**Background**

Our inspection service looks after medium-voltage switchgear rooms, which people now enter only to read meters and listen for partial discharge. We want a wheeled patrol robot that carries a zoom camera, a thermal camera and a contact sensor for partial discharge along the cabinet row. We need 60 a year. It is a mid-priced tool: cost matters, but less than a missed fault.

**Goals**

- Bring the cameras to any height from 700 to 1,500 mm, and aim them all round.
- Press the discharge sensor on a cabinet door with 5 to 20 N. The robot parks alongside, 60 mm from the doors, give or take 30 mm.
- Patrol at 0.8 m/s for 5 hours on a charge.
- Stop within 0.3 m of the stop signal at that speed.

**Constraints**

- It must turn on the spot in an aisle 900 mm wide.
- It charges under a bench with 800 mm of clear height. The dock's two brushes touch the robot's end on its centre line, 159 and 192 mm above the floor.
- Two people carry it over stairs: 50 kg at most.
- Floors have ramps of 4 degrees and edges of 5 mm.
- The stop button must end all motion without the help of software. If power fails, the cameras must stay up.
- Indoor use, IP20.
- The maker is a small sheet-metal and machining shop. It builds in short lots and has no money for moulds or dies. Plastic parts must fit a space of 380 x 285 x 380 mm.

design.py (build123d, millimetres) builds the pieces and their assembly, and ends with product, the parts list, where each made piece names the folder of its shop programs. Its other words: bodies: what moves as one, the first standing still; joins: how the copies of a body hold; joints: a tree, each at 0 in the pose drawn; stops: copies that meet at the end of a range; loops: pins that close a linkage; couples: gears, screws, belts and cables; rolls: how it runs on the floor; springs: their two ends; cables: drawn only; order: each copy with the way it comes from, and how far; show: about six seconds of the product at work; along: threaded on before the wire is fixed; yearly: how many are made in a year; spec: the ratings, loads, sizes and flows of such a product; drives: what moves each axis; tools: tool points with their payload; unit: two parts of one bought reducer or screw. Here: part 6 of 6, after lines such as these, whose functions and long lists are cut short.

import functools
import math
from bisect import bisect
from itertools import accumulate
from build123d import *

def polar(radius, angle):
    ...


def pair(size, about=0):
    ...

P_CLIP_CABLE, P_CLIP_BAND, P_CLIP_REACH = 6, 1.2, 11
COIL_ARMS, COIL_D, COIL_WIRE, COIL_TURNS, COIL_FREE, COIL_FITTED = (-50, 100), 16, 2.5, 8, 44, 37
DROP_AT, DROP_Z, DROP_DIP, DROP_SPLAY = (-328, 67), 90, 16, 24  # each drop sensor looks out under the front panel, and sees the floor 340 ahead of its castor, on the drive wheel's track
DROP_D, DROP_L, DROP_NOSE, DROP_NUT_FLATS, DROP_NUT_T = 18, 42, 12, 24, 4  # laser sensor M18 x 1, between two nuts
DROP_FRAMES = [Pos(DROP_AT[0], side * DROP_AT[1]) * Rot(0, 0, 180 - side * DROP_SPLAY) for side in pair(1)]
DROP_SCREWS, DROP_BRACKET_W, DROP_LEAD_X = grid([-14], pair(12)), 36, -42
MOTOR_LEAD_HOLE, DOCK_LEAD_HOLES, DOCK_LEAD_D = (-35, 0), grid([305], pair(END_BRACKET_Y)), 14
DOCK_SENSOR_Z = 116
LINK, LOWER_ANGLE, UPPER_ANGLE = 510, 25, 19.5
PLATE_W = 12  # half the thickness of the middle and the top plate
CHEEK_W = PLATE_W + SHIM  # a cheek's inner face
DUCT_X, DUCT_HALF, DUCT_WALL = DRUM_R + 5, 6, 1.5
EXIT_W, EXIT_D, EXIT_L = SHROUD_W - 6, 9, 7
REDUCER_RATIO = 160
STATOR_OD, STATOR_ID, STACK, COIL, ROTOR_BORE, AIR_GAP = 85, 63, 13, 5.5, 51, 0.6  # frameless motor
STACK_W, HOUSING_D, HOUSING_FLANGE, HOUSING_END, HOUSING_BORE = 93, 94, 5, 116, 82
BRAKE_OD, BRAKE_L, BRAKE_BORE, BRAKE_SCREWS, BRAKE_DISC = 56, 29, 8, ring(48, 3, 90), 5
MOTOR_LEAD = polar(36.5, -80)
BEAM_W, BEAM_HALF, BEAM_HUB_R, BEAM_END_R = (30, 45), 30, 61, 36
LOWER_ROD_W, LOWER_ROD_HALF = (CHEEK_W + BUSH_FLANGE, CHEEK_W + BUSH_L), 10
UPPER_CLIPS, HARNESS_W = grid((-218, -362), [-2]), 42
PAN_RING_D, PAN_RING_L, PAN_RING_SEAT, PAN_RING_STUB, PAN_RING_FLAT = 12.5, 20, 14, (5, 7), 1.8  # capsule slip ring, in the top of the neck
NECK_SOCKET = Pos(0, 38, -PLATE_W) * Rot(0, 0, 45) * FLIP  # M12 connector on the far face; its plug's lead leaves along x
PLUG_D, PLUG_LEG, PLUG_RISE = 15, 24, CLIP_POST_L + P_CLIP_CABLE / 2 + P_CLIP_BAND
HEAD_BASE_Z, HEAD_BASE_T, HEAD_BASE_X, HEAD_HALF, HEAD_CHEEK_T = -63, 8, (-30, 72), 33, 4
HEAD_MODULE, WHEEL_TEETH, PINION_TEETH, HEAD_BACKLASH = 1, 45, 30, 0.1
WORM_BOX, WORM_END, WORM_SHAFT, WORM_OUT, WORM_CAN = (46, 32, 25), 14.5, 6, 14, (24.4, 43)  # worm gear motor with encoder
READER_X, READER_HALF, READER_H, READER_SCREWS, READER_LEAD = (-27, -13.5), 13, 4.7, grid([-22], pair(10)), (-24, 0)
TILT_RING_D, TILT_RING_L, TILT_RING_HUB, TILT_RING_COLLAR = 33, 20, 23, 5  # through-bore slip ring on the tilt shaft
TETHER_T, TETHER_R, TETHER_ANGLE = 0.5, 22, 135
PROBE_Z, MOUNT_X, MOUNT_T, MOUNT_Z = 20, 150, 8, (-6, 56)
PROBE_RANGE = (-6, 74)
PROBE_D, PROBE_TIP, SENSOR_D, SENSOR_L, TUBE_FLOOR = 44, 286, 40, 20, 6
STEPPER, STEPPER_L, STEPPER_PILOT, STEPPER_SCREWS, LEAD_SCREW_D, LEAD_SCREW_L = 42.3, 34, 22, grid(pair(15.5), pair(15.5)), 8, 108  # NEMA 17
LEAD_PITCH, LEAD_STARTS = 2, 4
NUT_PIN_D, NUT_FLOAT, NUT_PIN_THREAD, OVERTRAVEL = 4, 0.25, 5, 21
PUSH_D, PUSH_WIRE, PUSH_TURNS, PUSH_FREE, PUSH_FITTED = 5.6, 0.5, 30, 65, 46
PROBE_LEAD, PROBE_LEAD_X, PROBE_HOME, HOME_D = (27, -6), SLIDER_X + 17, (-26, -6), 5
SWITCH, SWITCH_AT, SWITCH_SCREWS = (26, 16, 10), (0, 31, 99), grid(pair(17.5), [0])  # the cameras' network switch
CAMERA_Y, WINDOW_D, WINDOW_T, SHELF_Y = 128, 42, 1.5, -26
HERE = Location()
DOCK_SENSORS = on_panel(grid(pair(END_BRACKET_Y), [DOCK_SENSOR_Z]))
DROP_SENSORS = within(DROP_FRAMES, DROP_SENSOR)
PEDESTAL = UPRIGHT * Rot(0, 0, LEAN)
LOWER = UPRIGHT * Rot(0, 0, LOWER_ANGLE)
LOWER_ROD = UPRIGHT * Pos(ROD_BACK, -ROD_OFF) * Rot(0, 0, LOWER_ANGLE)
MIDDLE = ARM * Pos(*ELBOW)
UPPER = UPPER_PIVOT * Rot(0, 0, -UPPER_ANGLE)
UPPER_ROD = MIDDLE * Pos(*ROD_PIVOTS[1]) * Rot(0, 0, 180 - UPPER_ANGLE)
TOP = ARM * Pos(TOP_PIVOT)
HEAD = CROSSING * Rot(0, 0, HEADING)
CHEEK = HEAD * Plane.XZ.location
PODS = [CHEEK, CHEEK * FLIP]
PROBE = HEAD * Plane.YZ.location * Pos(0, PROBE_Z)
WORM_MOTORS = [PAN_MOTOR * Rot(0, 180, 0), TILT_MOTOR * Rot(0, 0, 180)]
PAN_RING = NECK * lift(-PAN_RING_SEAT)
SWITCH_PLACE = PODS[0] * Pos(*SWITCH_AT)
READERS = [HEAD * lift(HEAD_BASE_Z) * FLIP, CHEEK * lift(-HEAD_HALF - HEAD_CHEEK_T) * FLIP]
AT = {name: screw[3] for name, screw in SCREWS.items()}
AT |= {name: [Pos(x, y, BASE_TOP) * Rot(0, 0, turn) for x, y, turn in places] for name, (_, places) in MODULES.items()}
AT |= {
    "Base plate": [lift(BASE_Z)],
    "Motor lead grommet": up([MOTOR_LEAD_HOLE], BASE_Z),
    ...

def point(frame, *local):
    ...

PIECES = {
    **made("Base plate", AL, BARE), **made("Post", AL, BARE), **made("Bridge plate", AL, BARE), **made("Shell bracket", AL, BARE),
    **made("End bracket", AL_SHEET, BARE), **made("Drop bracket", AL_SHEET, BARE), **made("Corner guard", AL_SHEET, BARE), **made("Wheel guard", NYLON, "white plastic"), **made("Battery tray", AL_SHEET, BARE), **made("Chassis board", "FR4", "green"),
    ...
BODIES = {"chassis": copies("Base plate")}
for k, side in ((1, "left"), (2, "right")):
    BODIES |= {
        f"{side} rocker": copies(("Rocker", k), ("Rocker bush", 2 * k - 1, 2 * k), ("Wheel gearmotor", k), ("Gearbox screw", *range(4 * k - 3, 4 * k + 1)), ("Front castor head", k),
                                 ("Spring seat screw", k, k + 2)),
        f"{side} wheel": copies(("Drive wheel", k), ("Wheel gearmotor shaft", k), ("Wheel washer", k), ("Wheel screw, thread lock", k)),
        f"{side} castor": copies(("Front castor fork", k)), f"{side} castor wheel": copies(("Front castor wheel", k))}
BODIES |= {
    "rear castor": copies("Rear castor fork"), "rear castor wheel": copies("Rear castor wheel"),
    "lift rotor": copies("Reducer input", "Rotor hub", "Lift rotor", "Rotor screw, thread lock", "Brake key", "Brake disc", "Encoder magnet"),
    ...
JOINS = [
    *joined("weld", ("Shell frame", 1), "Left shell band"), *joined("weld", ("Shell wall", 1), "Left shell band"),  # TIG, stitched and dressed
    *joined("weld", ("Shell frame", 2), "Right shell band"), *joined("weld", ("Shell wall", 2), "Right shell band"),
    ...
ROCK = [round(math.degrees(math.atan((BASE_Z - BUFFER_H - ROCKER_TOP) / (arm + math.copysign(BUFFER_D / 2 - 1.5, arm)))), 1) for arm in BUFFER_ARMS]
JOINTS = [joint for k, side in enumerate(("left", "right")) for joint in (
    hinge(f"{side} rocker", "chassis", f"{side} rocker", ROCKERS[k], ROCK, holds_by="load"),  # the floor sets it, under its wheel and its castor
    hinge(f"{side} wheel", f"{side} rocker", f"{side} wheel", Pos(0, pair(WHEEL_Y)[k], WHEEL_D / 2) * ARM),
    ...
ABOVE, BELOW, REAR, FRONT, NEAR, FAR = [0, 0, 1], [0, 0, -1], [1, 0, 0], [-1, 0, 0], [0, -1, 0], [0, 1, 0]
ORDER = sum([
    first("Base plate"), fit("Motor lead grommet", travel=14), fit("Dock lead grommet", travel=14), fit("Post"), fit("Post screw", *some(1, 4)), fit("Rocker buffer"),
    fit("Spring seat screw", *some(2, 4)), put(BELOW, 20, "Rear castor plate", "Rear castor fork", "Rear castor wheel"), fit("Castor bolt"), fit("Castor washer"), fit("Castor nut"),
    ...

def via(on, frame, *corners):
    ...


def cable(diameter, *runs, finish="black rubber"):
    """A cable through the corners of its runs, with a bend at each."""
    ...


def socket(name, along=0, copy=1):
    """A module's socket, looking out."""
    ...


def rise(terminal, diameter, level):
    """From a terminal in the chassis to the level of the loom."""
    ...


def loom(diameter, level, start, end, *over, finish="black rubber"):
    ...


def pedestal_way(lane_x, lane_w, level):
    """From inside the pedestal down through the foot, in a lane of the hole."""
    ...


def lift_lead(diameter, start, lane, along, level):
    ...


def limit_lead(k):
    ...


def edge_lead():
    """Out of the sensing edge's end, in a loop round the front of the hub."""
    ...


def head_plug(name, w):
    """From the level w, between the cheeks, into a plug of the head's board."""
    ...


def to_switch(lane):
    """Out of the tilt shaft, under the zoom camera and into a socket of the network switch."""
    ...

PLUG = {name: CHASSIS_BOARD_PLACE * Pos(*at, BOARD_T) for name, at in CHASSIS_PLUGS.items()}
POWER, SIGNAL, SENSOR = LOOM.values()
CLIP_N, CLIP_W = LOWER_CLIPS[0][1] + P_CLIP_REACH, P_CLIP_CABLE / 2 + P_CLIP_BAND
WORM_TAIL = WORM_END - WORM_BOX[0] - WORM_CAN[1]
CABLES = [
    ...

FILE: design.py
    *[cable(3, via("chassis", DOCK_SENSORS[k], (0, 0, -30)), via("chassis", Pos(*DOCK_LEAD_HOLES[k]), (0, 0, DOCK_SENSOR_Z), (0, 0, SIGNAL - 12)),
            via("chassis", HERE, (200, pair(20)[k], SIGNAL - 12)), rise(PLUG[f"{side} dock"], 3, SIGNAL - 12)[::-1]) for k, side in enumerate(("left", "right"))],
    *[cable(3, via("chassis", DROP_SENSORS[k], (0, 0, DROP_NOSE - DROP_L), (0, 0, DROP_LEAD_X / polar(1, DROP_DIP)[0])), via("chassis", DROP_FRAMES[k], (DROP_LEAD_X, 0, SIGNAL - 5 * k)),
            rise(PLUG[f"{side} drop"], 3, SIGNAL - 5 * k)[::-1]) for k, side in enumerate(("left", "right"))],
    loom(2.5, SIGNAL - 15, socket("Gas sensor"), PLUG["gas"]), loom(2.5, SIGNAL - 20, socket("Climate sensor"), PLUG["climate"], (-280, 5)),

    lift_lead(4.5, via("chassis", PEDESTAL, (*MOTOR_LEAD, STACK_W + STACK + COIL), (*MOTOR_LEAD, 137), (24, -80, 122)), (-3, 9), -5, POWER - 4),
    lift_lead(2.5, via("chassis", PEDESTAL, (*polar(BRAKE_OD / 2, -105), 128), (*polar(50, -105), 128), (18, -75, 110)), (-9, 3), 3, SIGNAL),
    lift_lead(2.5, via("chassis", PEDESTAL, (0, -BRAKE_OD / 2, 144), (0, -38, 144), (0, -62, 126), (24, -78, 104)), (-1, 1), 9, SIGNAL),
    *[lift_lead(2.5, limit_lead(k), ((0, -8), (6, -6))[k], pair(3, 24)[k], SENSOR - 2) for k in (0, 1)],
    lift_lead(2, edge_lead(), (-6, -6), 15, SENSOR - 2),

    cable(P_CLIP_CABLE, rise(PLUG["arm"], P_CLIP_CABLE, SIGNAL + 4), pedestal_way(7, 6, SIGNAL + 4)[::-1],
          via("chassis", PEDESTAL, (36, -55, EXIT_W), (33, -24, EXIT_W), (DUCT_X, 0, EXIT_W), (DUCT_X, 0, 50)),
          via("lower link", LOWER, (60, 62, 52), (108, 66, 48), (134, CLIP_N, BEAM_W[1] + CLIP_W), (LINK + 42, CLIP_N, BEAM_W[1] + CLIP_W)),
          via("elbow", MIDDLE, (64, 8, 47), (70, 56, 46)),
          via("upper link", UPPER, (12, 32, HARNESS_W), (-45, 21, HARNESS_W), (-95, 8, HARNESS_W), (-195, -13, CLIP_W - CHEEK_W), (34 - LINK, -13, CLIP_W - CHEEK_W), (44 - LINK, 30, CLIP_W - CHEEK_W),
              (56 - LINK, 52, -31)),
          via("neck", TOP, (120, 74, -34)), via("neck", TOP * NECK_SOCKET, (52, 0, PLUG_RISE), (PLUG_LEG, 0, PLUG_RISE))),
    cable(2.5, via("neck", TOP * NECK_SOCKET, (0, 0, -1.5), (0, 0, -PLATE_W)), via("neck", PAN_RING, (0, 0, 0))),
    cable(3, via("head", AT["Pan slip ring rotor"][0], (0, 0, PAN_RING_L + PAN_RING_STUB[1])), via("head", HEAD, (0, 0, -11.5), (-34, 0, -11.5), (-34, -1, 48)), head_plug("arm", 1)),
    cable(2.5, via("head", CHEEK * Pos(*polar(TILT_RING_D / 2 - 2, 50)), (0, 0, TETHER_T + TILT_RING_L - HEAD_HALF), (0, 0, -2)), head_plug("cameras", -2)),
    cable(2.5, via("pods", CHEEK, (9.5, 0, TETHER_T + TILT_RING_L + TILT_RING_COLLAR - HEAD_HALF), (9.5, 0, -3), (1.5, 0, 5)), to_switch(1.5)),
    cable(2.5, via("pods", PODS[1], (-1.5, 0, CAMERA_Y - 18)), to_switch(-1.5)),
    cable(2.5, via("pods", PODS[0], (0, 21, CAMERA_Y + 6), (0, SWITCH_AT[1], CAMERA_Y + 6)), via("pods", SWITCH_PLACE, (0, 0, SWITCH[2] - 3))),
    cable(3, via("head", WORM_MOTORS[0], (WORM_TAIL + 6, 0, -WORM_BOX[2] / 2 - WORM_CAN[0] / 2)), via("head", CHEEK, (106, 17, 0)), head_plug("pan motor", 0)),
    cable(3, via("head", WORM_MOTORS[1], (WORM_TAIL + 6, 0, -WORM_BOX[2] / 2 - WORM_CAN[0] / 2), (WORM_TAIL + 6, 0, -WORM_BOX[2] - 12)), head_plug("tilt motor", -4)),
    cable(2.5, via("head", PROBE, (0, -STEPPER / 2 + 6, MOUNT_X - STEPPER_L + 5.5), (0, -32, MOUNT_X - STEPPER_L + 5.5), (-26, -32, 118), (-24, 8, 98)),
          head_plug("stepper", -6)),
    cable(2, via("head", READERS[0] * Pos(*READER_LEAD), (0, 0, 0), (0, 0, -13), (-5, -5, -23), (-5, -12, -48)), via("head", CHEEK, (-25, 26, -8), (30, 26, -8)), head_plug("pan encoder", -8)),
    cable(2, via("head", READERS[1] * Pos(*READER_LEAD), (0, 0, 0), (0, 0, -41)), via("head", CHEEK, (-20, 17, 4)), head_plug("tilt encoder", 4)),
    cable(2, via("head", AT["Home sensor"][0], (0, 0, -25), (0, 0, -50)), via("head", CHEEK, (108, 14, -4)), head_plug("probe home", -8)),
    cable(2, via("probe", PROBE, (11, 0, PROBE_TIP - SENSOR_L), (11, 0, PROBE_LEAD_X), (30, 0, PROBE_LEAD_X), (27, 11, 240)),
          via("head", PROBE, (*PROBE_LEAD, 240), (*PROBE_LEAD, 111), (5, -4, 111)), via("head", CHEEK, (92, 30, -5)), head_plug("probe", -5)),
]

product = {
    "name": "Switchgear room inspection robot",
    "yearly": 60,
    "pieces": PIECES,
    "bodies": BODIES,
    "joins": JOINS,
    "joints": JOINTS,
    "stops": [*({"joint": f"{side} rocker", "at": at, "between": [f"Rocker-{k}", f"Rocker buffer-{k + behind}"]}
                for k, side in ((1, "left"), (2, "right")) for at, behind in zip(ROCK, (0, 2))),
              {"joint": "probe", "at": PROBE_RANGE[0], "between": ["Slider-1", "Stepper screw-1"]},
              {"joint": "probe", "at": PROBE_RANGE[1], "between": ["Probe carriage-1", "Rail stop screw, thread lock-1"]},
              {"joint": "overtravel", "at": 0, "between": ["Lead nut-1", "Probe tube-1"]},
              {"joint": "overtravel", "at": OVERTRAVEL, "between": ["Lead nut-1", "Short shoulder screw-1"]}],
    "springs": [*({"copy": f"Rocker spring-{k + 1}", "from": [("left rocker", "right rocker")[k % 2], point(place, 0, 0, 0)], "to": ["chassis", point(place, 0, 0, COIL_FITTED)]}
                  for k, place in enumerate(AT["Rocker spring"])),
                *({"copy": f"Probe spring-{k + 1}", "from": ["lead nut", point(place, 0, 0, 0)], "to": ["probe", point(place, 0, 0, PUSH_FITTED)]} for k, place in enumerate(AT["Probe spring"]))],
    "loops": [{"between": ["lower rod", "elbow"], "at": point(LOWER_ROD, LINK, 0, sum(LOWER_ROD_W) / 2), "axis": NEAR},
              {"between": ["upper rod", "neck"], "at": point(UPPER_ROD, LINK, 0, 0), "axis": NEAR}],
    "couples": [{"follows": "lift rotor", "drive": "lift", "ratio": -REDUCER_RATIO, "between": ["Reducer input-1", "Reducer output-1"], "unit": True},
                {"follows": "upper elbow", "drive": "lower elbow", "ratio": 1, "between": ["Sector gear-2", "Sector gear-1"]},
                {"follows": "pan pinion", "drive": "pan", "ratio": WHEEL_TEETH / PINION_TEETH, "between": ["Pinion-1", "Pan gear-1"]},
                {"follows": "tilt pinion", "drive": "tilt", "ratio": -WHEEL_TEETH / PINION_TEETH, "between": ["Pinion-2", "Tilt gear-1"]},
                {"follows": "lead screw", "drive": "probe", "ratio": -360 / (LEAD_PITCH * LEAD_STARTS), "starts": LEAD_STARTS, "between": ["Lead screw-1", "Lead nut-1"]}],

    "drives": [*({"joint": f"{side} wheel", "by": [f"Wheel gearmotor-{k}", f"Wheel gearmotor shaft-{k}"], "rated": 5.7, "peak": 14, "speed": 760, "brake": True}
                 for k, side in ((1, "left"), (2, "right"))),
               {"joint": "lift", "by": ["Lift stator-1", "Lift rotor-1"], "rated": 67, "peak": 176, "speed": 10, "brake": True},
               {"joint": "pan", "by": ["Worm motor-1", "Worm motor shaft-1"], "rated": 1.4, "peak": 2.6, "speed": 32},
               {"joint": "tilt", "by": ["Worm motor-2", "Worm motor shaft-2"], "rated": 1.4, "peak": 2.6, "speed": 32},
               {"joint": "probe", "by": ["Probe stepper-1", "Lead screw-1"], "rated": 15, "peak": 25, "speed": 20}],
    "tools": [{"on": "Discharge sensor-1", "at": point(PROBE, 0, 0, PROBE_TIP), "payload_kg": 0.2}],
    "rolls": {"along": FRONT, "wheels": [[f"{side} {wheel}", f"{tyre}-{k}"] for k, side in ((1, "left"), (2, "right"))
                                         for wheel, tyre in (("wheel", "Drive wheel"), ("castor wheel", "Front castor wheel"))]},
    "cables": CABLES,
    "order": ORDER,
    "show": [{"move": {"roll": 300, "rear castor": 90}, "seconds": 1.2}, {"move": {"lift": 48, "pan": 129, "tilt": 180}, "seconds": 1.8}, {"move": {"probe": 70}, "seconds": 0.7},
             {"move": {"probe": 0}, "seconds": 0.5}, {"move": {"pan": -51, "tilt": 150}, "seconds": 1.2}, {"move": {"lift": -20, "tilt": 205}, "seconds": 1.6}],
    "spec": {"grams": 45400, "volts": 25.6, "watts": 90, "run_hours": 5, "ip": 20},
}
